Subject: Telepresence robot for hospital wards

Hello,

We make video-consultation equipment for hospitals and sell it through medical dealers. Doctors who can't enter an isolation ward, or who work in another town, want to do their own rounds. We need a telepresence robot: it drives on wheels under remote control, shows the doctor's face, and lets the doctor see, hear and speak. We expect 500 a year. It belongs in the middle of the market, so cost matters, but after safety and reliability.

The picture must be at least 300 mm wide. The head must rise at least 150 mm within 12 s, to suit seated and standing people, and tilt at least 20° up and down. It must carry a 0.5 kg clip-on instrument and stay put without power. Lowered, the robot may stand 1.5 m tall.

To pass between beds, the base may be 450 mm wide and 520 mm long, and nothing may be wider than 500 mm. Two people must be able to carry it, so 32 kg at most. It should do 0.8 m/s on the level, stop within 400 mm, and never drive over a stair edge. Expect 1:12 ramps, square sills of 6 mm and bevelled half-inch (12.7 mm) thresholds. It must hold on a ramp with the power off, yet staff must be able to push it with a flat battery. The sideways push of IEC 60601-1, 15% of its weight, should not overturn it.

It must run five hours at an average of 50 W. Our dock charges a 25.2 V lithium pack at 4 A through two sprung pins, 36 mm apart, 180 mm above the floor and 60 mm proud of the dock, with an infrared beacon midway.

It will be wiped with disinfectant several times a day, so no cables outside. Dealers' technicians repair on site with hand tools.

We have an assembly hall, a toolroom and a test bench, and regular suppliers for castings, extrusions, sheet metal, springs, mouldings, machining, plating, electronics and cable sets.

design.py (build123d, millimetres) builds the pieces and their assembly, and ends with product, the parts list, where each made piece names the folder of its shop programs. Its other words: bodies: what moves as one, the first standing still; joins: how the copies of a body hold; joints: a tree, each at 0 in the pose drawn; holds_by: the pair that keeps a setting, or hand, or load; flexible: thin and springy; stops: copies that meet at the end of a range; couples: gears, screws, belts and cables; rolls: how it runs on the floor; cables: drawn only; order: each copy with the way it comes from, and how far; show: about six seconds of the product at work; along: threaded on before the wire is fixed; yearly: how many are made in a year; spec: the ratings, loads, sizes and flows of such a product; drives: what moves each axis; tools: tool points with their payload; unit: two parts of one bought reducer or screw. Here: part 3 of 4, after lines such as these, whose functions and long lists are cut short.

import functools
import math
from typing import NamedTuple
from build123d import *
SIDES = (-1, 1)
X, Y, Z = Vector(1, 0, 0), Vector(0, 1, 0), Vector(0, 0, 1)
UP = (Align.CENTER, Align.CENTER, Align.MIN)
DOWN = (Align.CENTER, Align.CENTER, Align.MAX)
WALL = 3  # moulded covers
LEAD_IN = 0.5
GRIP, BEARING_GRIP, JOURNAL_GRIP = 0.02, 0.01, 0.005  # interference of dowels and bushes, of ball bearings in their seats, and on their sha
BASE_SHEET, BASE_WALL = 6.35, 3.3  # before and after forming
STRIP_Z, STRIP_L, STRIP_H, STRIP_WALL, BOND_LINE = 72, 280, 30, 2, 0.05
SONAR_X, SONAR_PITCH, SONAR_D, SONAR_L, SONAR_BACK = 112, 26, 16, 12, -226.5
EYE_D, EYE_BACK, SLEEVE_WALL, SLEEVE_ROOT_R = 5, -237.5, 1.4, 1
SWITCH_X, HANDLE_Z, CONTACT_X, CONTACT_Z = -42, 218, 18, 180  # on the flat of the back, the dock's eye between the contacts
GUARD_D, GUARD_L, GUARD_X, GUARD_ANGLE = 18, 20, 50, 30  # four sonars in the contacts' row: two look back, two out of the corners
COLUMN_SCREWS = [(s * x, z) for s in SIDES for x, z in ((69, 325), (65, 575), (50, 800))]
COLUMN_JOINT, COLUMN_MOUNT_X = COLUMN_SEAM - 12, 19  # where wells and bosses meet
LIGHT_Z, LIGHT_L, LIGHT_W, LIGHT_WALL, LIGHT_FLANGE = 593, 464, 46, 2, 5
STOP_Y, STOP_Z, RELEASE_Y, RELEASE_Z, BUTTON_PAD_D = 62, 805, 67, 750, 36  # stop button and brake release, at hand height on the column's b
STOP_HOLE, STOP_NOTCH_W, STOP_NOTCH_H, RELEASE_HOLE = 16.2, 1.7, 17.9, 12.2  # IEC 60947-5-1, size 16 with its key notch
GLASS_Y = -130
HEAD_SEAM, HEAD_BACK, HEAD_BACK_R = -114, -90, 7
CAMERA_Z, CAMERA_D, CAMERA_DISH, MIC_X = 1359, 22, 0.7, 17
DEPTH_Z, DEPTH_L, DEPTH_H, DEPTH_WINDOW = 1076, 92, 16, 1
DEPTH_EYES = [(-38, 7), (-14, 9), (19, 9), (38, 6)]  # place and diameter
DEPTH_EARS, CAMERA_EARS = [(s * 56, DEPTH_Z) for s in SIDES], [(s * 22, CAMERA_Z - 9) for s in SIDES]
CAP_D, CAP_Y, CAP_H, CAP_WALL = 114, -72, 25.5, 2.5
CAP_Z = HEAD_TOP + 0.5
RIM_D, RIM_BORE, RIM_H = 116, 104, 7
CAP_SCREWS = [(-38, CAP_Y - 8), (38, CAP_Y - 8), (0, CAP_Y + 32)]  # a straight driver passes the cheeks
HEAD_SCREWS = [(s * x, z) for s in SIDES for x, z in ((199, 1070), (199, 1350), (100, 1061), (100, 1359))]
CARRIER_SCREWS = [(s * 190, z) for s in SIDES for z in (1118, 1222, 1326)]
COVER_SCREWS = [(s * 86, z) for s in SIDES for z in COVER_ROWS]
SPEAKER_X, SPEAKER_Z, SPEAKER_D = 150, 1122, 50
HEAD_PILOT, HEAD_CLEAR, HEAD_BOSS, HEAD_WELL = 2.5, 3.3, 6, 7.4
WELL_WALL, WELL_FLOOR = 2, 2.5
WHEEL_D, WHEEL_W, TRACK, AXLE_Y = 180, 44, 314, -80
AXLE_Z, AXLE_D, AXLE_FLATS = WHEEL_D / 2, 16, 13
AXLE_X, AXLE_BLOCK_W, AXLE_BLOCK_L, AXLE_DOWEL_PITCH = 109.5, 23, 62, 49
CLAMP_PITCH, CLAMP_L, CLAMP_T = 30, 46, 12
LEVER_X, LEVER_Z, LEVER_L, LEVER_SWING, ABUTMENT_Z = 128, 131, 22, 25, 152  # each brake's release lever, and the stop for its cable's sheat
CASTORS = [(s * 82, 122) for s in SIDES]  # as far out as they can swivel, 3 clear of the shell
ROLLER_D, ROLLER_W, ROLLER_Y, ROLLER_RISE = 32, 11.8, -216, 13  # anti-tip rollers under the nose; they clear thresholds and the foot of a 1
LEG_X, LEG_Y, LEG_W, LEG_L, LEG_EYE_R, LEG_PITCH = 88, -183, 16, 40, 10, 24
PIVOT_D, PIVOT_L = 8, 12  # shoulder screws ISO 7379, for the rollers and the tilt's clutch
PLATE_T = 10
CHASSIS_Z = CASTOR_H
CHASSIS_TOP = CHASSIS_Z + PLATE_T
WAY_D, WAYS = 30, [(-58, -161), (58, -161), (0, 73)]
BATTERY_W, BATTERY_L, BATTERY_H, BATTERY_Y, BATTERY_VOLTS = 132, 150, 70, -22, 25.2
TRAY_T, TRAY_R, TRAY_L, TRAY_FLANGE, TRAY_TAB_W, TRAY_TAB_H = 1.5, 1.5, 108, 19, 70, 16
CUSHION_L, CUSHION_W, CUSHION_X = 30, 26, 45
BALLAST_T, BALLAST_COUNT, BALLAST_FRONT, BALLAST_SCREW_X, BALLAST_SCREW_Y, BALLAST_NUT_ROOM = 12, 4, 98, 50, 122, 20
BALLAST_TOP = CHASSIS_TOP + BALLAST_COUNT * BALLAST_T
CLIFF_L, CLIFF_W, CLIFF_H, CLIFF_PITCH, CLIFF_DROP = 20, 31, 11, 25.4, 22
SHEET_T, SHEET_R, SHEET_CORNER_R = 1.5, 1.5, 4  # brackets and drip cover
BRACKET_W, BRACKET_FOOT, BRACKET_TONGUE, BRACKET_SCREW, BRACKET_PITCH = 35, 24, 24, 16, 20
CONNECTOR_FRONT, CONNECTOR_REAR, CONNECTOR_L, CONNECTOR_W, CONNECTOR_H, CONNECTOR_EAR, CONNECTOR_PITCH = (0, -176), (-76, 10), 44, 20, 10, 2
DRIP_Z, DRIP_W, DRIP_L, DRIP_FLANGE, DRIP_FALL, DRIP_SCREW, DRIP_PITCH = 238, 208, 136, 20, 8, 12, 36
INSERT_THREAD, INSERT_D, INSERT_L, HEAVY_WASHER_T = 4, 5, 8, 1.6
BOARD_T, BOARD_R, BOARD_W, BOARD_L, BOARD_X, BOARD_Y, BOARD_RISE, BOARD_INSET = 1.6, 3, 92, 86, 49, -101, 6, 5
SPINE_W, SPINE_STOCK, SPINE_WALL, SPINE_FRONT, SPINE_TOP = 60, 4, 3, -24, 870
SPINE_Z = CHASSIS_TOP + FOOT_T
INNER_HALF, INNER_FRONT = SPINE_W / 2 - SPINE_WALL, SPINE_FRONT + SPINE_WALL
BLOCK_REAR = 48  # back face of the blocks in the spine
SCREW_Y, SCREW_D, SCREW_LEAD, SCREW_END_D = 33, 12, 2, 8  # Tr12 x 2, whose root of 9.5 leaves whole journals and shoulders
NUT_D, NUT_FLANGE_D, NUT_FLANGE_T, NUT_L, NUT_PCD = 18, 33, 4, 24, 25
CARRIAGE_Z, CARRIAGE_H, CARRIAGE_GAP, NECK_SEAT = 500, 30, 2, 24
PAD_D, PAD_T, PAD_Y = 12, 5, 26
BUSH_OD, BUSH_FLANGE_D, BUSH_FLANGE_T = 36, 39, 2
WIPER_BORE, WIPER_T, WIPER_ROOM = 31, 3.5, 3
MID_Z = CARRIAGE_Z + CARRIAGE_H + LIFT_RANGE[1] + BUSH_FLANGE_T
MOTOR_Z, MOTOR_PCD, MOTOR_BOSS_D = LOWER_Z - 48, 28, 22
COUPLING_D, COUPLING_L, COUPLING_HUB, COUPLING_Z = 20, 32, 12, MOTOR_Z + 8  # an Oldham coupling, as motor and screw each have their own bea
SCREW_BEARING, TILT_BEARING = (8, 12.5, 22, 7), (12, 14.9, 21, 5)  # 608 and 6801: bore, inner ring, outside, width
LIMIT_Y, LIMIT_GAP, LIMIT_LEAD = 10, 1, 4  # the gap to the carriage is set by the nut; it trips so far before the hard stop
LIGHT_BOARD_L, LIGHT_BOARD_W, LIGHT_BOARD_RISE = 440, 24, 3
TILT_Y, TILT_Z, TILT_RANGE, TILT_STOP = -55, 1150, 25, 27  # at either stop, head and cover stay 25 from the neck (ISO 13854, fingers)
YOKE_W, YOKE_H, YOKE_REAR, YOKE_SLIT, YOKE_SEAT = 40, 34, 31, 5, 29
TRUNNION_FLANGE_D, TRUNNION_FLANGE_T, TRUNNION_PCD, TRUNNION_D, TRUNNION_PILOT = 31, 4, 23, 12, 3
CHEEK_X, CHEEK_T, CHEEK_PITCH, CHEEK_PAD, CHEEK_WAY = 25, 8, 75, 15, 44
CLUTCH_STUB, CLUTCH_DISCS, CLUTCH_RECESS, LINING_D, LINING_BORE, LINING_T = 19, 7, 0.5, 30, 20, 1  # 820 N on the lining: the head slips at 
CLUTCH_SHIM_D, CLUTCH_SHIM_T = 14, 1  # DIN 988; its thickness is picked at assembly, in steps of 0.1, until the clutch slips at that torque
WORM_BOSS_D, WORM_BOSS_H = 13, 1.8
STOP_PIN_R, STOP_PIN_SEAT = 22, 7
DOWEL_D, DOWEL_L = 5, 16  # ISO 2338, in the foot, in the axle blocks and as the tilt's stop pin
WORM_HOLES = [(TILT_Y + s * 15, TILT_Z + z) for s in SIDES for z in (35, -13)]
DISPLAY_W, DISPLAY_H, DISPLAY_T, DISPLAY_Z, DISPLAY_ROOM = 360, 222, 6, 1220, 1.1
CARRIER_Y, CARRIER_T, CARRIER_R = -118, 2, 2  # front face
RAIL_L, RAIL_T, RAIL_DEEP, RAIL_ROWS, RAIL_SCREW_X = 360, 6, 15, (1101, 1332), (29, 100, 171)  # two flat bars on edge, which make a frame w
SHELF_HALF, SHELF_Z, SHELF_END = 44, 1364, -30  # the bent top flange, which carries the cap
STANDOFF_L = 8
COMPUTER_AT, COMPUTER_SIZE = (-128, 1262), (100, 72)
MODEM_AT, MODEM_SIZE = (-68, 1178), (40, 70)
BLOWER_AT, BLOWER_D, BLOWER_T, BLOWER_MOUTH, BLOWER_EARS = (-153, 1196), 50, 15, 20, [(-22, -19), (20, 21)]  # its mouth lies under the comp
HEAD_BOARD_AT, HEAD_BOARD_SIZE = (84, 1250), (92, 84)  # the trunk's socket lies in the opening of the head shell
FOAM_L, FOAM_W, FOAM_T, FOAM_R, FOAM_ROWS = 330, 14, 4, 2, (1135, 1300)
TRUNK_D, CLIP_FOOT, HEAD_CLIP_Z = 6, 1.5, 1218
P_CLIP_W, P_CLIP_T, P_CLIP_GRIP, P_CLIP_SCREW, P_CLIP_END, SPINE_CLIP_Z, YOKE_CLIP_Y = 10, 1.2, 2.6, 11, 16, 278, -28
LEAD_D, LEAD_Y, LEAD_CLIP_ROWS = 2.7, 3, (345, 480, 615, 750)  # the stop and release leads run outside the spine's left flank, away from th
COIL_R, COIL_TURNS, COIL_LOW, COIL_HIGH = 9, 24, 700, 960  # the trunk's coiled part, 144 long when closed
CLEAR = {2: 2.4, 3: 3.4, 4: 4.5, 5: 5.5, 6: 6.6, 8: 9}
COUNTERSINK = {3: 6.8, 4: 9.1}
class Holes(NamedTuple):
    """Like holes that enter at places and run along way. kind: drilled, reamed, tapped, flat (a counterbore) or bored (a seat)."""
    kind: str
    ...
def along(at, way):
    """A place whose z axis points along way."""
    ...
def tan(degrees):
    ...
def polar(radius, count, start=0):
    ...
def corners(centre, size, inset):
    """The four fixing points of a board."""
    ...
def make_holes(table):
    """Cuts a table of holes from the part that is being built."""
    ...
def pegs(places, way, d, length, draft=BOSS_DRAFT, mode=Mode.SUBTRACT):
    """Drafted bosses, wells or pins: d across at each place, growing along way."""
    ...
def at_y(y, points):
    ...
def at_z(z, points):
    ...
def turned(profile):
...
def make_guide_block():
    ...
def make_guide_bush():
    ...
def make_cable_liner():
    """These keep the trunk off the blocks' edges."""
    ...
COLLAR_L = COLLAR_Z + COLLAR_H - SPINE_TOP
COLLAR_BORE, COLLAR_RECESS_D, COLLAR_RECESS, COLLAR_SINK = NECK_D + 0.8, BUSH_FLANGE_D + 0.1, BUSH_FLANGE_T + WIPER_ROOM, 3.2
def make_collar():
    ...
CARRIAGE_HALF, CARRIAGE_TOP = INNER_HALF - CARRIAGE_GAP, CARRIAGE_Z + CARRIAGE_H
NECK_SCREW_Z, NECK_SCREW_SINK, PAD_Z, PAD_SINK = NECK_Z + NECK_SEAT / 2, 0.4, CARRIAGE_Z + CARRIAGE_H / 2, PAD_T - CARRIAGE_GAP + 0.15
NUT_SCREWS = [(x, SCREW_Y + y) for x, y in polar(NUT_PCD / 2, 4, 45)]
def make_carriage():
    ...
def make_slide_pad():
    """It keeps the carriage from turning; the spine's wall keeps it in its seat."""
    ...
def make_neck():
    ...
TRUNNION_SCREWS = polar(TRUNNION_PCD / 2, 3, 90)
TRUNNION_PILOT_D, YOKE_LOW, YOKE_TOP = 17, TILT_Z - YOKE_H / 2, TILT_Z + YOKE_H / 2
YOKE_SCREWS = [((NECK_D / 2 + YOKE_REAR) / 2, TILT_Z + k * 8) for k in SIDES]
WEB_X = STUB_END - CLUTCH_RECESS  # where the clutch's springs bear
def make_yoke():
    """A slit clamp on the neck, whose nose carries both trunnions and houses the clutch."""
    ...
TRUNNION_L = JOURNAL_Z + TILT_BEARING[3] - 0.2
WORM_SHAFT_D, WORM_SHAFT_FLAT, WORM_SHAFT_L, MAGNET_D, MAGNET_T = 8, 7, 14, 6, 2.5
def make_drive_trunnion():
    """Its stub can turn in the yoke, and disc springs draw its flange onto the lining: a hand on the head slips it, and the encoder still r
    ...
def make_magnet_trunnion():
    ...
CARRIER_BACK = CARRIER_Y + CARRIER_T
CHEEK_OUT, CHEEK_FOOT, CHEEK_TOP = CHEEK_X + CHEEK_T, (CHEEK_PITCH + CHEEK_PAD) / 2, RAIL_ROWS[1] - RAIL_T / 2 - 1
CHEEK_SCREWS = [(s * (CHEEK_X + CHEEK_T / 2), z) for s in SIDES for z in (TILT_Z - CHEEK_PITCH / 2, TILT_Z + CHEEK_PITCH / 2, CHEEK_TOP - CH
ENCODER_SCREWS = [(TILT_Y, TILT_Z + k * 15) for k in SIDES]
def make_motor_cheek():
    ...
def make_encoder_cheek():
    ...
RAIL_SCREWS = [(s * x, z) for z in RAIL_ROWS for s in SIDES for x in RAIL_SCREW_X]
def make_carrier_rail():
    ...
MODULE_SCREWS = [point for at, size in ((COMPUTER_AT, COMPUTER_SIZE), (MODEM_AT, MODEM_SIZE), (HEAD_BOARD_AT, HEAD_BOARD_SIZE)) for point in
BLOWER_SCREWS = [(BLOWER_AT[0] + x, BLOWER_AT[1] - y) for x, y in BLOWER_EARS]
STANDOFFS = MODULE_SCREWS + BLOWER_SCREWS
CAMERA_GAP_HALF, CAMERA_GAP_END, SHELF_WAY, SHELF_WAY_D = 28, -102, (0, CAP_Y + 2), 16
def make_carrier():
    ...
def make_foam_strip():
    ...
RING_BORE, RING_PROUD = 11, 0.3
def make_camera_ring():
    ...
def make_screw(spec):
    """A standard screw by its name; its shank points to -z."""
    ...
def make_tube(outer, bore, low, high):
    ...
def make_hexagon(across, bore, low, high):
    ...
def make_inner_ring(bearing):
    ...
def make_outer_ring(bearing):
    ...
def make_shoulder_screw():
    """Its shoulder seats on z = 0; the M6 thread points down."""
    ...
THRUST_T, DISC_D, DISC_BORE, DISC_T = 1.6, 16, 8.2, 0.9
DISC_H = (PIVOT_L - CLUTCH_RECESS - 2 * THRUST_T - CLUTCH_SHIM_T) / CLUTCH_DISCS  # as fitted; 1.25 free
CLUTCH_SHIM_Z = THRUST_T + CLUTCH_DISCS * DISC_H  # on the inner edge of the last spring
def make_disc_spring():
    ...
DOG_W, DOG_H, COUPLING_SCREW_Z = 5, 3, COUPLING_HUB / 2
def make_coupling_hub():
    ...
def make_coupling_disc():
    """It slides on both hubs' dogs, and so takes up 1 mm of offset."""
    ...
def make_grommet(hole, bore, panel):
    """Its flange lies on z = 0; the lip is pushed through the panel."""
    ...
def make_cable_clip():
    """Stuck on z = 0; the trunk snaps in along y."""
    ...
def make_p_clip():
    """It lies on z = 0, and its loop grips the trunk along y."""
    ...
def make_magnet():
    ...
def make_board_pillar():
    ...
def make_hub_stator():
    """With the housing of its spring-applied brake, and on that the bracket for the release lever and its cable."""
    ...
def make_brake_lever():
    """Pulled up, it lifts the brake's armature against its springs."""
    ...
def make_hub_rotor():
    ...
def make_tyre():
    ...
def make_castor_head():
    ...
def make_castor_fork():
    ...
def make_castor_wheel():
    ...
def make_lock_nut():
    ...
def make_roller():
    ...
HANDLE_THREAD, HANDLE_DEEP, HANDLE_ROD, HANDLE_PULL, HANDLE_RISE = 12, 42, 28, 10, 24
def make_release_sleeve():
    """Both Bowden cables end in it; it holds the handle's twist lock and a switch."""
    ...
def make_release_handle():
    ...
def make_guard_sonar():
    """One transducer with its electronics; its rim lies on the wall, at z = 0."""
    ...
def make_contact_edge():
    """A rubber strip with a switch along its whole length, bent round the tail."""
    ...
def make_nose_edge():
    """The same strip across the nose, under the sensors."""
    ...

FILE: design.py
def make_battery():
    with BuildPart() as pack:
        Box(BATTERY_W, BATTERY_L, BATTERY_H, align=UP)
        fillet(pack.edges(), 4)
    return pack.part


def make_barrel_sensor(d, length):
    """Threaded over its whole length; it senses at z = 0."""
    return turned(rod_profile(d, length))


def make_cliff_sensor():
    """It lies on z = 0 and looks along x."""
    with BuildPart() as sensor:
        with Locations((CLIFF_SEAT, 0)):
            Box(CLIFF_L, CLIFF_W, CLIFF_H, align=UP)
        fillet(sensor.edges().filter_by(Axis.Z), 1.5)
        pegs([(BRACKET_TONGUE, s * 3, CLIFF_H / 2) for s in SIDES], -X, 4.5, 0.5, draft=0)
        pegs(at_z(0, CLIFF_SCREWS), Z, 3, CLIFF_H, draft=0)
    return sensor.part


def make_shell_socket():
    with BuildPart() as socket:
        Box(CONNECTOR_L / 2, CONNECTOR_W, CONNECTOR_H, align=(Align.MIN, Align.CENTER, Align.MIN))
        with BuildSketch():
            with Locations((CONNECTOR_L / 4, 0)):
                SlotCenterToCenter(CONNECTOR_PITCH, 10, rotation=90)
        extrude(amount=CONNECTOR_EAR)
        pegs(at_z(0, CONNECTOR_EARS), Z, CLEAR[4], CONNECTOR_EAR, draft=0)
    return socket.part


def make_shell_plug():
    """Drawn as far as it stands out of its socket, with the latch on top."""
    with BuildPart() as plug:
        with Locations((0, 0, CONNECTOR_H / 2)):
            Box(CONNECTOR_L / 2, CONNECTOR_W - 1, CONNECTOR_H - 2, align=(Align.MAX, Align.CENTER, Align.CENTER))
        with Locations((-CONNECTOR_L / 8, 0, CONNECTOR_H - 1)):
            Box(4, 5, 1, align=UP)
        with Locations((-2, 0, CONNECTOR_H)):
            Box(16, 5, 1.5, align=UP)
    return plug.part


def make_infrared_eye():
    return turned([(0, -3), (2.9, -3), (2.9, 0), (2.5, 0), (2.5, 4), (1.5, 5.5), (0, 5.8)])


def make_sonar():
    """The board of an ultrasonic pair, with the dark mesh of both transducers."""
    with BuildPart() as sonar:
        Box(45, 20, BOARD_T, align=DOWN)
        with Locations((0, 0, -BOARD_T)):
            Box(30, 8, 2, align=DOWN)
        with GridLocations(SONAR_PITCH, 0, 2, 1):
            Cylinder(SONAR_D / 2 - 2, SONAR_L - 0.5, align=UP)
    return sonar.part


def make_sonar_can():
    return make_tube(SONAR_D, SONAR_D - 4, 0, SONAR_L)


STOP_D, STOP_COLLAR, STOP_THREAD, STOP_DEEP, STOP_RISE, STOP_NUT_H, TAB_L = 16, 20, 9.5, 28, 27, 4, 6
STOP_TABS = [(i * 4.4, j * 6.7) for i in SIDES for j in SIDES]
RELEASE_D, RELEASE_THREAD, RELEASE_DEEP = 12, 12, 18


def make_stop_body():
    """Its key sits in the panel's notch."""
    with BuildPart() as body:
        add(turned([(0, -STOP_THREAD), (STOP_D / 2, -STOP_THREAD), (STOP_D / 2, 0), (STOP_COLLAR / 2, 0), (STOP_COLLAR / 2, 4), (STOP_COLLAR / 2 - 1, 5), (0, 5)]))
        Box(STOP_NOTCH_W - 0.2, STOP_D / 2 + 1.5, WALL - 1, align=(Align.CENTER, Align.MAX, Align.MAX))
    return body.part


def make_stop_head():
    with BuildPart() as head:
        add(turned([(0, 5), (6.5, 5), (6.5, 13), (15, 13), (15, STOP_RISE), (0, STOP_RISE)]))
        fillet(head.edges().group_by(Axis.Z)[-1], 7)
    return head.part


def make_stop_nut():
    with BuildPart() as nut:
        add(make_tube(STOP_COLLAR, STOP_D, -STOP_NUT_H, 0))
        pegs(at_z(0, polar(STOP_COLLAR / 2, 12)), -Z, 2, STOP_NUT_H, draft=0)
    return nut.part


def make_stop_contacts():
    with BuildPart() as contacts:
        with BuildSketch(Plane.XY.offset(-STOP_THREAD)):
            RectangleRounded(STOP_COLLAR, STOP_COLLAR, 2)
        extrude(amount=-6)
        with Locations(*[(s * 4.4, 0, -STOP_DEEP) for s in SIDES]):
            Box(8.5, 17.8, STOP_DEEP - STOP_THREAD, align=UP)
        with Locations(*at_z(-STOP_DEEP, STOP_TABS)):
            Box(2.8, 0.5, TAB_L, align=DOWN)
    return contacts.part


def make_release_button():
    r = RELEASE_D / 2
    with BuildPart() as button:
        add(turned([(0, -RELEASE_DEEP), (r - 1, -RELEASE_DEEP), (r - 1, -RELEASE_THREAD), (r, -RELEASE_THREAD), (r, 0), (r + 1, 0), (r + 1, 0.7), (r, 1.5), (4.5, 1.5), (4.5, 1.8), (0, 1.8)]))
        with Locations(*[(s * 2.5, 0, -RELEASE_DEEP) for s in SIDES]):
            Box(0.5, 2.2, TAB_L - 1, align=DOWN)
    return button.part


def make_power_switch():
    return turned([(0, -30), (8, -30), (8, -14), (9.5, -14), (9.5, 0), (11, 0), (11, 1), (9.5, 2), (7.5, 2), (7.5, 1.5), (0, 1.5)])


LIFT_MOTOR_D, LIFT_MOTOR_L, LIFT_SHAFT_L = 36, 104, 19.5


def make_lift_motor():
    r = LIFT_MOTOR_D / 2
    with BuildPart() as motor:
        add(turned([(0, -LIFT_MOTOR_L), (r - 2, -LIFT_MOTOR_L), (r - 2, -90), (r - 0.1, -90), (r - 0.1, -34), (r - 0.6, -33.5), (r, -33), (r, 0), (MOTOR_BOSS_D / 2, 0),
                    (MOTOR_BOSS_D / 2, 2.5), (SCREW_END_D / 2 + 0.05, 2.5), (SCREW_END_D / 2 + 0.05, -8), (0, -8)]))
        pegs(at_z(0, polar(MOTOR_PCD / 2, 4, 45)), -Z, 3, 7, draft=0)
    return motor.part


def flatted(shaft, low, high, way):
    """An 8 mm shaft with its flat, 7 across."""
    with BuildPart() as part:
        add(shaft)
        with Locations(way * 7 + Z * low):
            Box(8, 8, high - low, align=UP, mode=Mode.SUBTRACT)
    return part.part


def make_lift_shaft():
    return flatted(Pos(0, 0, -8) * turned(rod_profile(SCREW_END_D - 0.02, LIFT_SHAFT_L + 8)), 5, LIFT_SHAFT_L, Y)


SCREW_LOW, THREAD_LOW, THREAD_HIGH = COUPLING_Z + COUPLING_L - COUPLING_HUB + 0.5, LOWER_TOP - 0.5, MID_Z + 0.5


def make_lead_screw():
    end, r, top = (SCREW_END_D + JOURNAL_GRIP) / 2, SCREW_D / 2, THREAD_HIGH + SCREW_BEARING[3] + 1
    return flatted(turned([(0, SCREW_LOW), (end - LEAD_IN, SCREW_LOW), (end, SCREW_LOW + LEAD_IN), (end, THREAD_LOW), (r, THREAD_LOW), (r, THREAD_HIGH),
                           (end, THREAD_HIGH), (end, top - LEAD_IN), (end - LEAD_IN, top), (0, top)]), SCREW_LOW, SCREW_LOW + 14, Y)


def make_lead_nut():
    with BuildPart() as nut:
        add(make_tube(NUT_FLANGE_D, SCREW_D, -NUT_FLANGE_T, 0))
        add(make_tube(NUT_D, SCREW_D, 0, NUT_L - NUT_FLANGE_T))
        make_holes([Holes("drilled", CLEAR[3], NUT_FLANGE_T, Z, at_z(-NUT_FLANGE_T, polar(NUT_PCD / 2, 4, 45)), sink=COUNTERSINK[3])])
    return nut.part


WORM_THREADS = [(TILT_Z - z, y - TILT_Y) for y, z in WORM_HOLES]  # in the gearbox's own face

def make_worm_gearbox():
    with BuildPart() as gearbox:
        with BuildSketch():
            with Locations((-11, 0)):
                RectangleRounded(58, 40, 3)
        extrude(amount=-33)
        Cylinder(WORM_BOSS_D / 2, WORM_BOSS_H, align=UP)
        Cylinder(WORM_SHAFT_D / 2 + 0.05, 70, mode=Mode.SUBTRACT)
        pegs(at_z(0, WORM_THREADS), -Z, 4, 6, draft=0)
    return gearbox.part


def make_worm_motor():
    with BuildPart() as motor:
        with Locations(along((-40, 0, -16.5), -X)):
            add(turned([(0, 0), (15.75, 0), (15.75, 51), (14.75, 52), (6.3, 52), (6.3, 54.4), (0, 54.4)]))
    return motor.part


def make_worm_tags():
    with BuildPart() as tags:
        with Locations(*[(-96, s * 10.4, -16.5) for s in SIDES]):
            Box(8, 0.5, 2.8)
            Cylinder(0.6, 3, rotation=(90, 0, 0), mode=Mode.SUBTRACT)
    return tags.part


def make_worm_shaft():
    return flatted(Pos(0, 0, -33) * turned(rod_profile(WORM_SHAFT_D, 33 + WORM_SHAFT_L)), 3, WORM_SHAFT_L, X)


def make_module(size, holes, hole_d, blocks):
    """A bought circuit module: its board on z = 0, with blocks (x, y, length, width, height) on top, or under it if the height is negative."""
    with BuildPart() as module:
        with BuildSketch():
            RectangleRounded(*size, 2)
            with Locations(*holes):
                Circle(hole_d / 2, mode=Mode.SUBTRACT)
        extrude(amount=BOARD_T)
        for x, y, length, width, height in blocks:
            with Locations((x, y, BOARD_T if height > 0 else 0)):
                Box(length, width, abs(height), align=UP if height > 0 else DOWN)
    return module.part


def make_computer():
    fins = [(4 * k - 32, 0, 1.5, 50, 13) for k in range(12)]
    sockets = [(45, y, 10, 13, 7) for y in (-16, 0, 16)] + [(x, y, 13, 10, 7) for x, y in ((8, -31), (28, -31), (32, 31))]
    return make_module(COMPUTER_SIZE, corners((0, 0), COMPUTER_SIZE, BOARD_INSET), 3.2, [(-10, 0, 48, 50, 4), *fins, *sockets, (-47, 12, 6, 8, 4)])  # the last is the blower's header


def make_modem():
    return make_module(MODEM_SIZE, corners((0, 0), MODEM_SIZE, BOARD_INSET), 3.2, [(0, -2, 30, 42, 5), (0, 31, 12, 8, 4)])


def make_blower():
    """It draws through its top and blows along -y; its wheel is left out"""
    r = BLOWER_D / 2
    with BuildPart() as blower:
        with BuildSketch():
            Circle(r)
            with Locations((r, 0)):
                Rectangle(BLOWER_MOUTH, r, align=(Align.MAX, Align.MAX))
            for ear in BLOWER_EARS:
                SlotCenterPoint(Vector(ear) * 0.85, ear, 7)
        extrude(amount=BLOWER_T)
        with BuildSketch(Plane.XY.offset(1)):
            Circle(r - 1)
            with Locations((r - 1, 0)):
                Rectangle(BLOWER_MOUTH - 2, r, align=(Align.MAX, Align.MAX))
            Circle(11, mode=Mode.SUBTRACT)
        extrude(amount=BLOWER_T - 2, mode=Mode.SUBTRACT)
        pegs([(0, 0, BLOWER_T)], -Z, 32, 3, draft=0)
        pegs(at_z(0, BLOWER_EARS), Z, CLEAR[3], BLOWER_T, draft=0)
    return blower.part


def make_encoder():
    return make_module((24, 38), [(0, z - TILT_Z) for _, z in ENCODER_SCREWS], 3.2, [(0, 0, 5, 4, -1.7), (0, 0, 12, 6, 5)])


def make_camera():
    with BuildPart() as camera:
        add(make_module((52, 28), [(x, CAMERA_Z - z) for x, z in CAMERA_EARS], HEAD_CLEAR, [(0, 0, 16, 16, GLASS_Y + WALL + 1.5 - CARRIER_Y), (0, 0, 12, 6, 4)]))
        Cylinder(RING_BORE / 2 - 0.1, CARRIER_Y - GLASS_Y - 1.2, align=DOWN)
    return camera.part


def make_depth_camera():
    with BuildPart() as camera:
        add(make_module((122, 18), [(x, 0) for x, _ in DEPTH_EARS], HEAD_CLEAR, [(0, 0, 96, 18, GLASS_Y + WALL + 0.3 - CARRIER_Y), (0, 0, 70, 14, 8)]))
        for x, d in DEPTH_EYES:
            with Locations((x, 0, 0)):
                Cylinder(d / 2 - 0.2, CARRIER_Y - GLASS_Y - 0.2, align=DOWN)
    return camera.part


def make_display():
    with BuildPart() as display:
        Box(DISPLAY_W, DISPLAY_H, DISPLAY_T, align=UP)
    return display.part


def make_loudspeaker():
    r = SPEAKER_D / 2
    return turned([(0, 5), (6, 5), (r - 3, 0), (r, 0), (r, 2.5), (13, 8), (13, 9), (16, 9), (16, 16), (0, 16)])


def make_antenna():
    with BuildPart() as antenna:
        Box(60, 12, 0.5, align=UP)
    return antenna.part


def make_microphone_array():
    with BuildPart() as array:
        Cylinder(23, BOARD_T + 1, align=DOWN)
        with Locations((0, 0, -BOARD_T - 1)):
            Box(12, 8, 4, align=DOWN)
    return array.part


# ---------------------------------------------------------------- where the copies stand

def heads(points, way):
    return [along(point, way) for point in points]


def standing(z, points):
    return [Pos(x, y, z) for x, y in points]


def sideways(side, x, y, z):
    """A place at side * x whose z axis points outward and whose y axis points up."""
    return Plane((side * x, y, z), x_dir=Y * side, z_dir=X * side).location


def forward(x, y, z):
    return Plane((x, y, z), x_dir=X, z_dir=-Y).location


def backward(x, y, z):
    return Plane((x, y, z), x_dir=X, z_dir=Y).location


def in_rear(x, z, depth=0):
    """On the back of the base shell, or depth behind its face, pointing outward."""
    return Plane(on_rear(x, z) + REAR_WAY * depth, x_dir=X, z_dir=-REAR_WAY).location


CLAMP_Z, BASE_BOARD_Z = AXLE_Z - AXLE_FLATS / 2 - CLAMP_T, CHASSIS_TOP + BOARD_RISE
LIMIT_L, WASHER_T = 22, 1
LIGHT_BOARD_Y, MODULE_Y, SHELL_INSIDE = SPINE_FRONT - LIGHT_BOARD_RISE, CARRIER_Y + STANDOFF_L, HEAD_BACK - WALL
ANTENNAS = [(s * x, z, turn) for s in SIDES for x, z, turn in ((150, 1076, 0), (204, 1270, 90), (150, 1352, 0))]
TRUNNIONS = [sideways(s, YOKE_W / 2, TILT_Y, TILT_Z) for s in SIDES]
WORM = Plane((CHEEK_OUT, TILT_Y, TILT_Z), x_dir=-Z, z_dir=-X).location
POWER_BOARD, MOTION_BOARD = (Pos(s * BOARD_X, BOARD_Y, BASE_BOARD_Z) for s in SIDES)
LIGHT_BOARD, HEAD_BOARD = forward(0, LIGHT_BOARD_Y, LIGHT_Z), backward(HEAD_BOARD_AT[0], MODULE_Y, HEAD_BOARD_AT[1])
COMPUTER, MODEM, BLOWER = (backward(x, MODULE_Y, z) for x, z in (COMPUTER_AT, MODEM_AT, BLOWER_AT))
DRIP_COVER = Plane((0, SPINE_FRONT, DRIP_Z), x_dir=-Z, z_dir=-Y).location
P_CLIPS = [backward(0, INNER_FRONT, SPINE_CLIP_Z), Pos(0, YOKE_CLIP_Y, YOKE_TOP), *[sideways(-1, SPINE_W / 2, LEAD_Y, z) for z in LEAD_CLIP_ROWS]]
CLUTCH = sideways(-1, -WEB_X, TILT_Y, TILT_Z)  # the springs stand on the yoke's web
COUPLING = Pos(0, SCREW_Y, COUPLING_Z + COUPLING_L / 2)

PLACES = {
    "Castor": [Location((x, y, CHASSIS_Z), 90) for x, y in CASTORS],
    "Castor nut": standing(CHASSIS_TOP, CASTORS),
    "Ballast": [Pos(0, 0, CHASSIS_TOP + k * BALLAST_T) for k in range(BALLAST_COUNT)],
    "Cliff bracket": BRACKETS,
    "Cliff sensor": [place * TONGUE * Pos(0, 0, SHEET_T) for place in BRACKETS],
    "Cliff spacer": standing(CHASSIS_Z - CLIFF_DROP, BRACKET_SCREWS),
    "Shell socket": CONNECTORS,
    "Axle dowel": standing(CHASSIS_TOP - DOWEL_L, AXLE_DOWELS),
    "Axle block": standing(CHASSIS_Z, AXLES),
    "Axle clamp": standing(CLAMP_Z, AXLES),
    "Hub": [sideways(s, TRACK / 2, AXLE_Y, AXLE_Z) for s in SIDES],
    "Roller leg": standing(CHASSIS_Z, LEGS),
    "Roller": [sideways(s, LEG_X + (LEG_W + PIVOT_L) / 2, ROLLER_Y, ROLLER_Z) for s in SIDES],
    "Roller screw": [sideways(s, LEG_X + LEG_W / 2, ROLLER_Y, ROLLER_Z) for s in SIDES],
    "Board pillar": standing(CHASSIS_TOP, BOARD_SCREWS),
    "Foot dowel": standing(CHASSIS_Z, FOOT_DOWELS),
    "Chassis grommet": standing(CHASSIS_TOP, WAYS),
    "Battery cushion": heads([(s * CUSHION_X, BATTERY_Y, CHASSIS_Z) for s in SIDES], -Z),
    "P-clip": P_CLIPS,
    "Shell block": SHELL_BLOCKS,
    "Shell insert": heads(at_z(CHASSIS_TOP, SHELL_SCREWS), -Z),
    "Shell washer": standing(CHASSIS_Z - HEAVY_WASHER_T, SHELL_SCREWS),
    "Guard sonar": [along(place, -way) for place, way in GUARDS],
    "Sonar": [forward(s * SONAR_X, SONAR_BACK, STRIP_Z) for s in SIDES],
    "Sonar can": [forward(x, SONAR_BACK, z) for x, z in SONAR_EYES],
    "Infrared eye": [forward(0, EYE_BACK, STRIP_Z), in_rear(0, CONTACT_Z, BASE_WALL)],
    "Charge contact": [in_rear(s * CONTACT_X, CONTACT_Z) for s in SIDES],
    "Contact washer": [in_rear(s * CONTACT_X, CONTACT_Z, BASE_WALL + WASHER_T) for s in SIDES],
    "Contact nut": [in_rear(s * CONTACT_X, CONTACT_Z, BASE_WALL + WASHER_T + 4.7) for s in SIDES],
    "Screw bearing": [Pos(0, SCREW_Y, z) for z in (THREAD_LOW - SCREW_BEARING[3], THREAD_HIGH)],
    "Coupling": [COUPLING * Rot(0, turn, 0) * Pos(0, 0, -COUPLING_L / 2) for turn in (0, 180)],
    "Guide bush": [along((0, 0, z), way) for z, way in ((MID_Z, -Z), (SPINE_TOP, Z))],
    "Cable liner": [Pos(0, 0, z) for z in (MOTOR_PLATE_TOP, LOWER_TOP)],
    "Slide pad": [sideways(s, CARRIAGE_HALF - PAD_SINK, PAD_Y, PAD_Z) for s in SIDES],
    "Limit switch": [sideways(1, CARRIAGE_HALF + LIMIT_GAP, y, z) for _, y, z in LIMITS],
    "Limit nut": [sideways(1, *point) for point in LIMITS],
    "Light spacer": heads(at_y(SPINE_FRONT, LIGHT_SCREWS), -Y),
    "Tilt bearing": [sideways(s, CHEEK_X, TILT_Y, TILT_Z) for s in SIDES],
    "Thrust washer": [CLUTCH * Pos(0, 0, z) for z in (0, CLUTCH_SHIM_Z + CLUTCH_SHIM_T)],
    "Disc spring": [CLUTCH * Pos(0, 0, THRUST_T + (k + k % 2) * DISC_H) * Rot(180 * (k % 2), 0, 0) for k in range(CLUTCH_DISCS)],
    "Carrier rail": [Pos(0, CARRIER_BACK, z) for z in RAIL_ROWS],
    "Standoff": heads(at_y(CARRIER_Y, STANDOFFS), Y),
    "Foam strip": [forward(0, CARRIER_Y, z) for z in FOAM_ROWS],
    "Loudspeaker": [forward(s * SPEAKER_X, SHELL_INSIDE, SPEAKER_Z) for s in SIDES],
    "Antenna": [backward(x, GLASS_Y + WALL, z) * Rot(0, 0, turn) for x, z, turn in ANTENNAS],
}

# Screws in metal are set with medium-strength threadlocker, but next to plastic with a cyanoacrylate one, which doesn't craze it.
# Those of the nylon clips, the shell's sockets and inserts and the drip cover, and the charge contacts' nuts, are tightened to 0.8 N m only;
# the column's mount screws and those of the cliff sensors, the light board and the blower to 0.2 N m.
SCREWS = {  # the standard, and each head's seat
    "Ballast screw": ("ISO4762 M6x60", standing(BALLAST_TOP, BALLAST_SCREWS)),
    "Cliff screw": ("ISO7380 M3x8", [place * TONGUE * seat for place in BRACKETS for seat in heads(at_z(0, CLIFF_SCREWS), -Z)]),
    "Bracket screw": ("ISO7380 M4x30", heads(at_z(BRACKET_Z, BRACKET_SCREWS), -Z)),
    "Socket screw": ("ISO7380 M4x10", standing(CHASSIS_TOP + CONNECTOR_EAR, CONNECTOR_SCREWS)),
    "Axle screw": ("ISO4762 M6x35", standing(CHASSIS_TOP, AXLE_SCREWS)),
    "Leg screw": ("ISO4762 M6x20", standing(CHASSIS_TOP, LEG_SCREWS)),
    "Tray screw": ("ISO7380 M4x10", heads(at_z(CHASSIS_Z - TRAY_T, TRAY_SCREWS), -Z)),
    "Board screw": ("ISO4762 M3x5", standing(BASE_BOARD_Z + BOARD_T, BOARD_SCREWS)),
    "Shell screw": ("ISO4762 M4x20", heads(at_z(CHASSIS_Z - HEAVY_WASHER_T, SHELL_SCREWS), -Z)),
    "Foot screw": ("ISO4762 M6x20", standing(SPINE_Z, FOOT_SCREWS)),
    "Drip screw": ("ISO7380 M4x6", heads(at_y(SPINE_FRONT - SHEET_T, DRIP_SCREWS), -Y)),
    "Clip screw": ("ISO7380 M4x8", [place * Pos(P_CLIP_SCREW, 0, P_CLIP_GRIP) for place in P_CLIPS[:2]]),
    "Lead clip screw": ("ISO7380 M4x6", [place * Pos(P_CLIP_SCREW, 0, P_CLIP_GRIP) for place in P_CLIPS[2:]]),
    "Tenon screw": ("ISO4762 M5x12", [along(point, X * s) for s in SIDES for point in side_places(s, SPINE_W / 2, [TENON_Z])]),
    "Spine screw": ("ISO4762 M4x10", [along(point, X * s) for s in SIDES for point in side_places(s, SPINE_W / 2, SPINE_ROWS.values())]),
    "Lift motor screw": ("ISO4762 M3x16", standing(MOTOR_PLATE_TOP, MOTOR_SCREWS)),
    "Coupling screw": ("ISO4026 M4x6", [hub * along((0, 9, COUPLING_SCREW_Z), Y) for hub in PLACES["Coupling"]]),
    "Nut screw": ("ISO10642 M3x12", heads(at_z(CARRIAGE_Z - NUT_FLANGE_T, NUT_SCREWS), -Z)),
    "Neck screw": ("ISO4027 M6x10", [sideways(s, CARRIAGE_HALF - NECK_SCREW_SINK, 0, NECK_SCREW_Z) for s in SIDES]),
    "Collar screw": ("ISO4762 M3x45", standing(SPINE_TOP + COLLAR_L - COLLAR_SINK, COLLAR_SCREWS)),
    "Light screw": ("ISO7380 M3x8", heads(at_y(LIGHT_BOARD_Y - BOARD_T, LIGHT_SCREWS), -Y)),
    "Column mount screw": ("ISO4762 M4x10", heads(at_y(BLOCK_REAR + WELL_FLOOR, COLUMN_MOUNTS), Y)),
    "Column screw": ("TAPPING 3.5x13", heads(at_y(COLUMN_JOINT + WELL_FLOOR, COLUMN_SCREWS), Y)),
    "Yoke screw": ("ISO4762 M5x35", heads([(YOKE_W / 2, y, z) for y, z in YOKE_SCREWS], X)),
    "Trunnion screw": ("ISO10642 M3x10", [TRUNNIONS[0] * place for place in standing(TRUNNION_FLANGE_T, TRUNNION_SCREWS)]),
    "Tilt motor screw": ("ISO7380 M4x12", heads([(CHEEK_X, y, z) for y, z in WORM_HOLES], -X)),
    "Encoder screw": ("ISO4762 M3x8", heads([(-CHEEK_OUT - BOARD_T, y, z) for y, z in ENCODER_SCREWS], -X)),
    "Cheek screw": ("ISO7380 M4x10", heads(at_y(CARRIER_Y, CHEEK_SCREWS), -Y)),
    "Rail screw": ("ISO7380 M3x10", heads(at_y(CARRIER_Y, RAIL_SCREWS), -Y)),
    "Module screw": ("ISO4762 M3x8", heads(at_y(MODULE_Y + BOARD_T, MODULE_SCREWS), Y)),
    "Blower screw": ("ISO7380 M3x20", heads(at_y(MODULE_Y + BLOWER_T, BLOWER_SCREWS), Y)),
    "Camera screw": ("TAPPING 2.9x9.5", heads(at_y(CARRIER_Y + BOARD_T, CAMERA_EARS + DEPTH_EARS), Y)),
    "Carrier screw": ("TAPPING 2.9x9.5", heads(at_y(CARRIER_BACK, CARRIER_SCREWS), Y)),
    "Head screw": ("TAPPING 2.9x13", heads(at_y(HEAD_SEAM + WELL_FLOOR, HEAD_SCREWS), Y)),
    "Cap screw": ("TAPPING 3.5x13", heads(at_z(SHELF_Z, CAP_SCREWS), -Z)),
    "Cover screw": ("TAPPING 2.9x9.5", heads(at_y(HEAD_BACK + WELL_FLOOR, COVER_SCREWS), Y)),
}


def placed(name, piece):
    return [place * piece for place in PLACES[name]]


def screws(name):
    spec, seats = SCREWS[name]
    return [seat * make_screw(spec) for seat in seats]


if __name__ == "__main__":
    assembly = Compound(children=[
        Location() * make_chassis(),  # Chassis-1
        *placed("Ballast", make_ballast()),  # Ballast
        *placed("Castor", make_castor_head()),  # Castor head
        *placed("Castor", make_castor_fork()),  # Castor fork
        *placed("Castor", make_castor_wheel()),  # Castor wheel
        *placed("Castor nut", make_lock_nut()),  # Castor nut
        *placed("Roller leg", make_roller_leg()),  # Roller leg
        *placed("Roller", make_roller()),  # Roller
        *placed("Roller screw", make_shoulder_screw()),  # Roller screw
        *placed("Cliff bracket", make_cliff_bracket()),  # Cliff bracket
        *placed("Cliff sensor", make_cliff_sensor()),  # Cliff sensor
        *placed("Cliff spacer", make_tube(8, 4.3, 0, CLIFF_DROP)),  # Cliff spacer
        *placed("Shell socket", make_shell_socket()),  # Shell socket
        *placed("Shell socket", make_shell_plug()),  # Shell plug
        *placed("Axle dowel", turned(rod_profile(DOWEL_D, DOWEL_L))),  # Axle dowel
        *placed("Axle block", make_axle_block()),  # Axle block
        *placed("Axle clamp", make_axle_clamp()),  # Axle clamp
        *placed("Hub", make_hub_stator()),  # Hub stator
        *placed("Hub", make_hub_rotor()),  # Hub rotor
        *placed("Hub", make_tyre()),  # Tyre
        *placed("Hub", make_brake_lever()),  # Brake lever
        Pos(0, BATTERY_Y, BATTERY_Z) * make_battery(),  # Battery-1
        Location((0, BATTERY_Y, CHASSIS_Z), (0, 180, 0)) * make_battery_tray(),  # Battery tray-1
        *placed("Battery cushion", make_battery_cushion()),  # Battery cushion
        *placed("Board pillar", make_board_pillar()),  # Board pillar
        POWER_BOARD * make_power_board(),  # Power board-1
        MOTION_BOARD * make_motion_board(),  # Motion board-1
        DRIP_COVER * make_drip_cover(),  # Drip cover-1
        Location() * make_base_shell(),  # Base shell-1
        *placed("Shell block", make_shell_block()),  # Shell block
        *placed("Shell insert", make_tube(INSERT_D, INSERT_THREAD, -INSERT_L, 0)),  # Shell insert
        *placed("Shell washer", make_tube(12, 4.3, 0, HEAVY_WASHER_T)),  # Shell washer
        Location() * make_sensor_strip(),  # Sensor strip-1
        *placed("Sonar", make_sonar()),  # Sonar
        *placed("Sonar can", make_sonar_can()),  # Sonar can
        *placed("Infrared eye", make_infrared_eye()),  # Infrared eye
        *placed("Guard sonar", make_guard_sonar()),  # Guard sonar
        Location() * make_contact_edge(),  # Contact edge-1
        Location() * make_nose_edge(),  # Nose edge-1
        in_rear(SWITCH_X, HANDLE_Z) * make_power_switch(),  # Power switch-1
        in_rear(SWITCH_X, HANDLE_Z, BASE_WALL) * make_hexagon(22, 19, -3, 0),  # Power switch nut-1
        in_rear(0, HANDLE_Z) * make_release_sleeve(),  # Release sleeve-1
        in_rear(0, HANDLE_Z) * make_release_handle(),  # Release handle-1
        in_rear(0, HANDLE_Z, BASE_WALL) * make_hexagon(19, HANDLE_THREAD, -4, 0),  # Release sleeve nut-1
        *placed("Charge contact", make_charge_contact()),  # Charge contact
        *placed("Contact washer", make_tube(10, 5.3, 0, WASHER_T)),  # Contact washer
        *placed("Contact nut", make_hexagon(8, 5, 0, 4.7)),  # Contact nut
        Location() * make_foot(),  # Foot-1
        *placed("Foot dowel", turned(rod_profile(DOWEL_D, DOWEL_L))),  # Foot dowel
        Location() * make_spine(),  # Spine-1
        Location() * make_motor_plate(),  # Motor plate-1
        Location() * make_lower_block(),  # Lower block-1
        Location() * make_mid_block(),  # Mid block-1
        Location() * make_guide_block(),  # Guide block-1
        *placed("Guide bush", make_guide_bush()),  # Guide bush
        *placed("Cable liner", make_cable_liner()),  # Cable liner
        *placed("Screw bearing", make_outer_ring(SCREW_BEARING)),  # Screw bearing outer
        *placed("Screw bearing", make_inner_ring(SCREW_BEARING)),  # Screw bearing inner
        Pos(0, SCREW_Y, MOTOR_Z) * make_lift_motor(),  # Lift motor-1
        Pos(0, SCREW_Y, MOTOR_Z) * make_lift_shaft(),  # Lift shaft-1
        *placed("Coupling", make_coupling_hub()),  # Coupling
        COUPLING * make_coupling_disc(),  # Coupling disc-1
        Pos(0, SCREW_Y, 0) * make_lead_screw(),  # Lead screw-1
        Pos(0, SCREW_Y, CARRIAGE_Z) * make_lead_nut(),  # Lead nut-1
        Location() * make_carriage(),  # Carriage-1
        *placed("Slide pad", make_slide_pad()),  # Slide pad
        Location() * make_neck(),  # Neck-1
        *placed("Limit switch", make_barrel_sensor(8, LIMIT_L)),  # Limit switch
        *placed("Limit nut", make_hexagon(13, 8, 0, 4)),  # Limit nut
        Pos(0, 0, SPINE_TOP + BUSH_FLANGE_T) * make_tube(BUSH_FLANGE_D, WIPER_BORE, 0, WIPER_T),  # Wiper-1
        Pos(0, 0, SPINE_TOP) * make_collar(),  # Collar-1
        *placed("Light spacer", make_tube(6, 3.2, 0, LIGHT_BOARD_RISE)),  # Light spacer
        LIGHT_BOARD * make_light_board(),  # Light board-1
        Location() * make_column_front(),  # Column front-1
        Location() * make_column_rear(),  # Column rear-1
        backward(0, STOP_Y, STOP_Z) * make_stop_body(),  # Stop button-1
        backward(0, STOP_Y, STOP_Z) * make_stop_head(),  # Stop button head-1
        backward(0, STOP_Y, STOP_Z) * make_stop_contacts(),  # Stop button contacts-1
        backward(0, STOP_Y - WALL, STOP_Z) * make_stop_nut(),  # Stop button nut-1
        backward(0, RELEASE_Y, RELEASE_Z) * make_release_button(),  # Release button-1

        backward(0, RELEASE_Y - WALL, RELEASE_Z) * make_hexagon(14, RELEASE_D, -3, 0),  # Release button nut-1
        Location() * make_diffuser(),  # Diffuser-1
        Location() * make_yoke(),  # Yoke-1
        sideways(-1, YOKE_W / 2 - STOP_PIN_SEAT, TILT_Y + STOP_PIN_R, TILT_Z) * turned(rod_profile(DOWEL_D, DOWEL_L)),  # Stop pin-1
        TRUNNIONS[1] * make_drive_trunnion(),  # Drive trunnion-1
        TRUNNIONS[1] * make_tube(LINING_D, LINING_BORE, 0, LINING_T),  # Clutch lining-1
        *placed("Thrust washer", make_tube(DISC_D, 8.4, 0, THRUST_T)),  # Thrust washer
        *placed("Disc spring", make_disc_spring()),  # Disc spring
        CLUTCH * Pos(0, 0, CLUTCH_SHIM_Z) * make_tube(CLUTCH_SHIM_D, PIVOT_D, 0, CLUTCH_SHIM_T),  # Clutch shim-1
        CLUTCH * Pos(0, 0, -CLUTCH_RECESS) * make_shoulder_screw(),  # Clutch screw-1
        TRUNNIONS[0] * make_magnet_trunnion(),  # Magnet trunnion-1
        sideways(-1, YOKE_W / 2 + TRUNNION_L - MAGNET_T, TILT_Y, TILT_Z) * make_magnet(),  # Magnet-1
        *placed("Tilt bearing", make_outer_ring(TILT_BEARING)),  # Tilt bearing outer
        *placed("Tilt bearing", make_inner_ring(TILT_BEARING)),  # Tilt bearing inner
        Location() * make_motor_cheek(),  # Motor cheek-1
        Location() * make_encoder_cheek(),  # Encoder cheek-1
        WORM * make_worm_gearbox(),  # Tilt gearbox-1
        WORM * make_worm_motor(),  # Tilt motor-1
        WORM * make_worm_tags(),  # Tilt motor tags-1
        WORM * make_worm_shaft(),  # Tilt shaft-1
        sideways(-1, CHEEK_OUT, TILT_Y, TILT_Z) * make_encoder(),  # Tilt encoder-1
        Location() * make_carrier(),  # Carrier-1
        *placed("Carrier rail", make_carrier_rail()),  # Carrier rail
        *placed("Standoff", make_tube(4.2, 3, 0, STANDOFF_L)),  # Standoff
        Pos(*SHELF_WAY, SHELF_Z + CARRIER_T) * make_grommet(SHELF_WAY_D, 12, CARRIER_T),  # Grommet-1
        *placed("Chassis grommet", make_grommet(WAY_D, 24, PLATE_T)),  # Chassis grommet
        backward(0, CARRIER_BACK, HEAD_CLIP_Z) * make_cable_clip(),  # Cable clip-1
        *placed("P-clip", make_p_clip()),  # P-clip
        *placed("Foam strip", make_foam_strip()),  # Foam strip
        HEAD_BOARD * make_head_board(),  # Head board-1
        COMPUTER * make_computer(),  # Computer-1
        MODEM * make_modem(),  # Modem-1
        BLOWER * make_blower(),  # Blower-1
        Location() * make_bezel(),  # Bezel-1
        backward(0, GLASS_Y + WALL, DISPLAY_Z) * make_display(),  # Display-1
        forward(0, GLASS_Y + WALL, CAMERA_Z) * make_camera_ring(),  # Camera ring-1
        backward(0, CARRIER_Y, CAMERA_Z) * make_camera(),  # Camera-1
        forward(0, GLASS_Y + DEPTH_WINDOW, DEPTH_Z) * make_depth_window(),  # Depth window-1
        backward(0, CARRIER_Y, DEPTH_Z) * make_depth_camera(),  # Depth camera-1
        Location() * make_head_shell(),  # Head shell-1
        *placed("Loudspeaker", make_loudspeaker()),  # Loudspeaker
        *placed("Antenna", make_antenna()),  # Antenna
        Pos(0, CAP_Y, CAP_Z) * make_cap(),  # Cap-1
        Pos(0, CAP_Y, CAP_Z + CAP_H - RIM_H) * make_cap_rim(),  # Cap rim-1
        Pos(0, CAP_Y, CAP_Z + CAP_H - CAP_WALL) * make_microphone_array(),  # Microphone array-1
        Location() * make_tilt_cover(),  # Tilt cover-1
        *screws("Ballast screw"),  # Ballast screw
        *screws("Cliff screw"),  # Cliff screw
        *screws("Bracket screw"),  # Bracket screw
        *screws("Socket screw"),  # Socket screw
        *screws("Axle screw"),  # Axle screw
        *screws("Leg screw"),  # Leg screw
        *screws("Tray screw"),  # Tray screw
        *screws("Board screw"),  # Board screw
        *screws("Shell screw"),  # Shell screw
        *screws("Foot screw"),  # Foot screw
        *screws("Drip screw"),  # Drip screw
        *screws("Clip screw"),  # Clip screw
        *screws("Lead clip screw"),  # Lead clip screw
        *screws("Tenon screw"),  # Tenon screw
        *screws("Spine screw"),  # Spine screw
        *screws("Lift motor screw"),  # Lift motor screw
        *screws("Coupling screw"),  # Coupling screw
        *screws("Nut screw"),  # Nut screw
        *screws("Neck screw"),  # Neck screw
        *screws("Collar screw"),  # Collar screw
        *screws("Light screw"),  # Light screw
        *screws("Column mount screw"),  # Column mount screw
        *screws("Column screw"),  # Column screw
        *screws("Yoke screw"),  # Yoke screw
        *screws("Trunnion screw"),  # Trunnion screw
        *screws("Tilt motor screw"),  # Tilt motor screw
        *screws("Encoder screw"),  # Encoder screw
        *screws("Cheek screw"),  # Cheek screw
        *screws("Rail screw"),  # Rail screw
        *screws("Module screw"),  # Module screw
        *screws("Blower screw"),  # Blower screw
        *screws("Camera screw"),  # Camera screw
        *screws("Carrier screw"),  # Carrier screw
        *screws("Head screw"),  # Head screw
        *screws("Cap screw"),  # Cap screw
        *screws("Cover screw"),  # Cover screw
    ])


# ---------------------------------------------------------------- wiring

def plug(board_place, plugs, name, rise=0):
    return tuple((board_place * Pos(*plugs[name], BOARD_T + rise)).position)


def lead(board_place, plugs, name, height):
    """Straight up from a plug on the base's boards."""
    x, y, z = plug(board_place, plugs, name)
    return [(x, y, z), (x, y, height)]


def cable(d, *way, finish="black rubber"):
    """A cable along corner points, each corner rounded. A body's name among them holds the points that follow."""
    body, stations = "base", []
    for item in way:
        if isinstance(item, str):
            body = item
        else:
            stations.append((body, Vector(item)))
    legs = [b - a for (_, a), (_, b) in zip(stations, stations[1:])]
    turns = [0, *[tan(a.get_angle(b) / 2) for a, b in zip(legs, legs[1:])], 0]
    through = [(*stations[0], legs[0])]
    for k, (body, corner) in enumerate(stations[1:-1], 1):
        if turns[k] < 0.01:
            through.append((body, corner, legs[k]))
            continue
        radius = min(6 * d, *[0.96 * legs[i].length / (turns[i] + turns[i + 1]) for i in (k - 1, k)])
        through += [(body, corner + leg.normalized() * side * radius * turns[k], leg) for side, leg in zip(SIDES, legs[k - 1:k + 1])]
    through.append((*stations[-1], legs[-1]))
    return {"d": d, "finish": finish, "through": [[body, [round(v, 2) for v in point], [round(v, 3) for v in leg.normalized()]] for body, point, leg in through]}


def from_power(name, height):
    return lead(POWER_BOARD, POWER_PLUGS, name, height)


def from_motion(name, height):
    return lead(MOTION_BOARD, MOTION_PLUGS, name, height)


def behind(place, way, depth, reach):
    """Into the back of a part in the shell's wall, whose terminals lie depth behind the face."""
    return [place + way * length for length in (depth + reach, depth)]


def to_rear(x, z, depth, reach):
    return behind(on_rear(x, z), REAR_WAY, depth, reach)


def to_guard(index, end):
    """Each sonar of the tail has a socket at either end of its back, in and out."""
    place, way = GUARDS[index]
    return behind(place + way.cross(Z).normalized() * -4 * end, way, GUARD_L, 14)


def to_wheel(side, name, height, x, y):
    """Down through a grommet, and back under the chassis into the hollow axle."""
    end = AXLE_X - AXLE_BLOCK_W / 2
    return cable(5, *from_power(name, height), (x, y, height), (x, y, AXLE_Z - 24), (side * (end - 18), AXLE_Y - 40, AXLE_Z), (side * (end - 18), AXLE_Y, AXLE_Z), (side * end, AXLE_Y, AXLE_Z))


def to_brake(side, name):
    """A Bowden cable, sheath and wire; its bow lets the shell rise."""
    x, (bend, end), rod = side * (LEVER_X - LEVER_L), to_rear(side * 2.6, HANDLE_Z, HANDLE_DEEP, 26), to_rear(side * 1.5, HANDLE_Z, HANDLE_ROD, 0)[0]
    sheath = cable(5, (x, AXLE_Y, ABUTMENT_Z), (x, AXLE_Y, bend.Z + 10), (side * 124, 10, bend.Z + 10), (side * 112, bend.Y, bend.Z), bend, end, finish="grey rubber")
    ends = [[body, [round(v, 2) for v in point], [round(v, 3) for v in way]] for body, point, way in ((f"{name} brake lever", (x, AXLE_Y, LEVER_Z), Z), ("release handle", rod, -REAR_WAY))]
    return sheath, {"d": 1.5, "finish": "steel", "through": [ends[0], *sheath["through"], ends[1]]}


def to_limit(index, name, height, x, y):
    _, at_y_, at_z_ = LIMITS[index]
    return cable(3, *from_motion(name, height), (x + 12, y + 14, height), (x - 40, y + 14, height), (x - 40, y + 14, 290), (x - 8, y - 10, 350), (x - 8, y - 10, at_z_ - 70), (x, y - 10, at_z_ - 30),
                 (x, at_y_, at_z_), (CARRIAGE_HALF + LIMIT_GAP + LIMIT_L, at_y_, at_z_))


def to_cliff(index, height, *way):
    """Down through a grommet, and between the bracket's spacers."""
    bend, back = ((PLACES["Cliff sensor"][index] * Pos(BRACKET_TONGUE - CLIFF_L - reach, 0, CLIFF_H / 2)).position for reach in (32, 0))
    return cable(3, *from_motion(f"cliff {index + 1}", height), *way, (*way[-1][:2], bend.Z - 2), bend, back)


def rise(index, end, across, reach, height):
    """Out of the socket (end 1) or the plug (end -1) of a shell connector, and up."""
    mouth, bend = ((CONNECTORS[index] * Pos(end * (CONNECTOR_L / 2 + length), across, CONNECTOR_H / 2)).position for length in (0, reach))
    return [mouth, bend, (bend.X, bend.Y, height)]


def to_strip(x, back, z, across, reach, height):
    """A sensor of the strip hangs on the front plug by a loop that lets the shell rise 160."""
    return cable(3, *rise(0, -1, across, reach, height), (x, -192, height), (x, back + 13, CHASSIS_TOP + 16), (x, back + 13, z), (x, back, z))


def to_back(d, across, reach, height, *way, finish="black rubber"):
    """So do the parts of the back wall on the rear plug."""
    return cable(d, *rise(1, -1, across, reach, height), *way, finish=finish)


def to_socket(d, start, index, across, reach, *way, finish="black rubber"):
    """From a board to a shell socket."""
    return cable(d, *start, *way, *rise(index, 1, across, reach, start[-1][2])[::-1], finish=finish)


def abreast(line, shift):
    """The corners of a cable that keeps its place in a bundle along a line."""
    line = [Vector(point) for point in line]
    legs = [(b - a).normalized() for a, b in zip(line, line[1:])]
    points = [line[0] + shift]
    for corner, before, after in zip(line[1:], legs, [*legs[1:], legs[-1]]):
        mitre = shift - before * shift.dot(before + after) / before.dot(before + after)
        points.append(corner + mitre)
        shift = mitre - after * mitre.dot(after)
    return points


def to_button(index, *end, finish):
    """Each stop channel and the release have a sheath of their own. They enter the column behind the spine, and rise in the clips on its flank, which take their weight."""
    flank = -SPINE_W / 2 - TRUNK_D / 2 - P_CLIP_T
    line = [*from_power("stop", 211), (-62, -36, 211), (-46, BLOCK_REAR + 6, 211), (-20, BLOCK_REAR + 6, 211), (-20, BLOCK_REAR + 6, 280), (-40, 42, 292), (flank, LEAD_Y, 314),
            (flank, LEAD_Y, LEAD_CLIP_ROWS[-1] + 20), (flank, 43, LEAD_CLIP_ROWS[-1] + 24)]
    return cable(LEAD_D, *abreast(line, Vector(polar(0.58 * LEAD_D, 3, 180)[index])), *end, finish=finish)


def trunk():
    """Clamped on the spine and on the yoke. Its coiled part hangs stretched in the neck and takes the lift's whole stroke, so nothing slides or buckles."""
    axis, steps = TRUNK_D / 2 + P_CLIP_T, 4 * COIL_TURNS
    foot = cable(TRUNK_D, *from_power("trunk", 204), (-52, -34, 204), (-52, 58, 204), (-12, 58, 204), (-12, 8, 204), (0, INNER_FRONT + axis, 235), (0, INNER_FRONT + axis, SPINE_CLIP_Z + 25),
                 (0, -4, MOTOR_Z - 10), (0, -4, LOWER_TOP), (0, 0, COIL_LOW - 40))
    top = cable(TRUNK_D, "neck", (0, 7, COIL_HIGH + 40), (0, 7, YOKE_TOP + axis), (0, -16, YOKE_TOP + axis), (0, TILT_Y + 10, YOKE_TOP + axis),
                "head", (0, TRUNK_Y, YOKE_TOP + axis), (0, TRUNK_Y, HEAD_CLIP_Z + 12), (0, BOARD_FACE + TRUNK_D / 2, from_head("trunk", TRUNK_D)[2]), from_head("trunk", TRUNK_D))
    climb, coil = (COIL_HIGH - COIL_LOW) / steps, []
    for k in range(steps + 1):
        out = Vector(X).rotate(Axis.Z, 90 * k)
        point, way = out * COIL_R + Z * (COIL_LOW + k * climb), (Z.cross(out) * COIL_R * math.pi / 2 + Z * climb).normalized()
        coil.append(["base" if 2 * k < steps else "neck", [round(v, 2) for v in point], [round(v, 3) for v in way]])
    return {**foot, "through": foot["through"] + coil + top["through"]}


def in_head(d, *way, finish="black rubber"):
    return cable(d, "head", *way, finish=finish)


def from_head(name, d):
    return plug(HEAD_BOARD, HEAD_PLUGS, name, d / 2)


def to_antenna(index, start, *way):
    """From a socket on the modem or the computer, past the carrier's edge to the bezel."""
    x, z, turn = ANTENNAS[index]
    flat = GLASS_Y + WALL + 1.1
    landing = (x, flat, z - 60) if turn else (x - math.copysign(36, x), flat, z)
    return in_head(1.2, start, *at_y(AERIAL_Y, [start[::2], *way]), landing, (x, flat, z), finish="grey rubber")


SOCKET_Y, AERIAL_Y, RAIL_WAY_Y = MODULE_Y + BOARD_T + 3.5, SHELL_INSIDE - 1.5, CARRIER_BACK + RAIL_DEEP + 3
SOCKET_X, SOCKET_TOP, SOCKET_LOW = COMPUTER_AT[0] + COMPUTER_SIZE[0] / 2, COMPUTER_AT[1] + COMPUTER_SIZE[1] / 2, COMPUTER_AT[1] - COMPUTER_SIZE[1] / 2
MODEM_FACE, BOARD_FACE, MODEM_LOW = MODULE_Y + BOARD_T + 5, MODULE_Y + BOARD_T, MODEM_AT[1] - MODEM_SIZE[1] / 2
TRUNK_Y = CARRIER_BACK + CLIP_FOOT + TRUNK_D / 2  # in the carrier's clip

CABLES = [
    cable(6, *from_power("battery", 176), (-56, -154, 176), (-56, -154, 62), (30, -160, 62), (30, BATTERY_Y - BATTERY_L / 2, 62),
          finish="red rubber"),  # its loop lets the pack down far enough to unplug it
    to_wheel(-1, "left wheel", 162, -65, -162),
    to_wheel(1, "right wheel", 206, 63, -157),
    *to_brake(-1, "left"),
    *to_brake(1, "right"),
    cable(5, *from_power("link", 181), (-17, -60, 181), (22, -60, 181), *from_motion("link", 181)[::-1], finish="grey rubber"),
    cable(4, *from_power("safety", 190), (4, -84, 190), *from_motion("safety", 190)[::-1], finish="yellow rubber"),
    to_button(0, (0, RELEASE_Y - 23, RELEASE_Z + 24), (0, RELEASE_Y - 21, RELEASE_Z), finish="black rubber"),
    *[to_button(k, (-16, y, z), (x, STOP_Y - 31, z), (x, STOP_Y - 31, STOP_Z - 6.7), finish="yellow rubber") for k, x, y, z in ((1, 4.4, 47, STOP_Z - 27), (2, -4.4, 42, STOP_Z - 23))],
    trunk(),
    cable(4, *from_motion("lift", 198), (54, 62, 198), (4, 62, 198), (0, SCREW_Y, 245), (0, SCREW_Y, MOTOR_Z - LIFT_MOTOR_L)),
    to_limit(0, "lower limit", 210, 61, 44),
    to_limit(1, "upper limit", 203, 58, 34),
    cable(3, *from_motion("light", 226), (42, -30, 226), (42, 54, 226), (10, 54, 226), (10, 54, 282), (40, 44, 310), (40, -42, 360), (0, -44, LIGHT_Z + LIGHT_PLUGS["light"][1]),
          plug(LIGHT_BOARD, LIGHT_PLUGS, "light")),
    to_socket(3, from_motion("left sonar", 146), 0, 6, 12),
    to_socket(3, from_motion("front eye", 146), 0, 0, 24),
    to_socket(3, from_motion("right sonar", 146), 0, -6, 49),
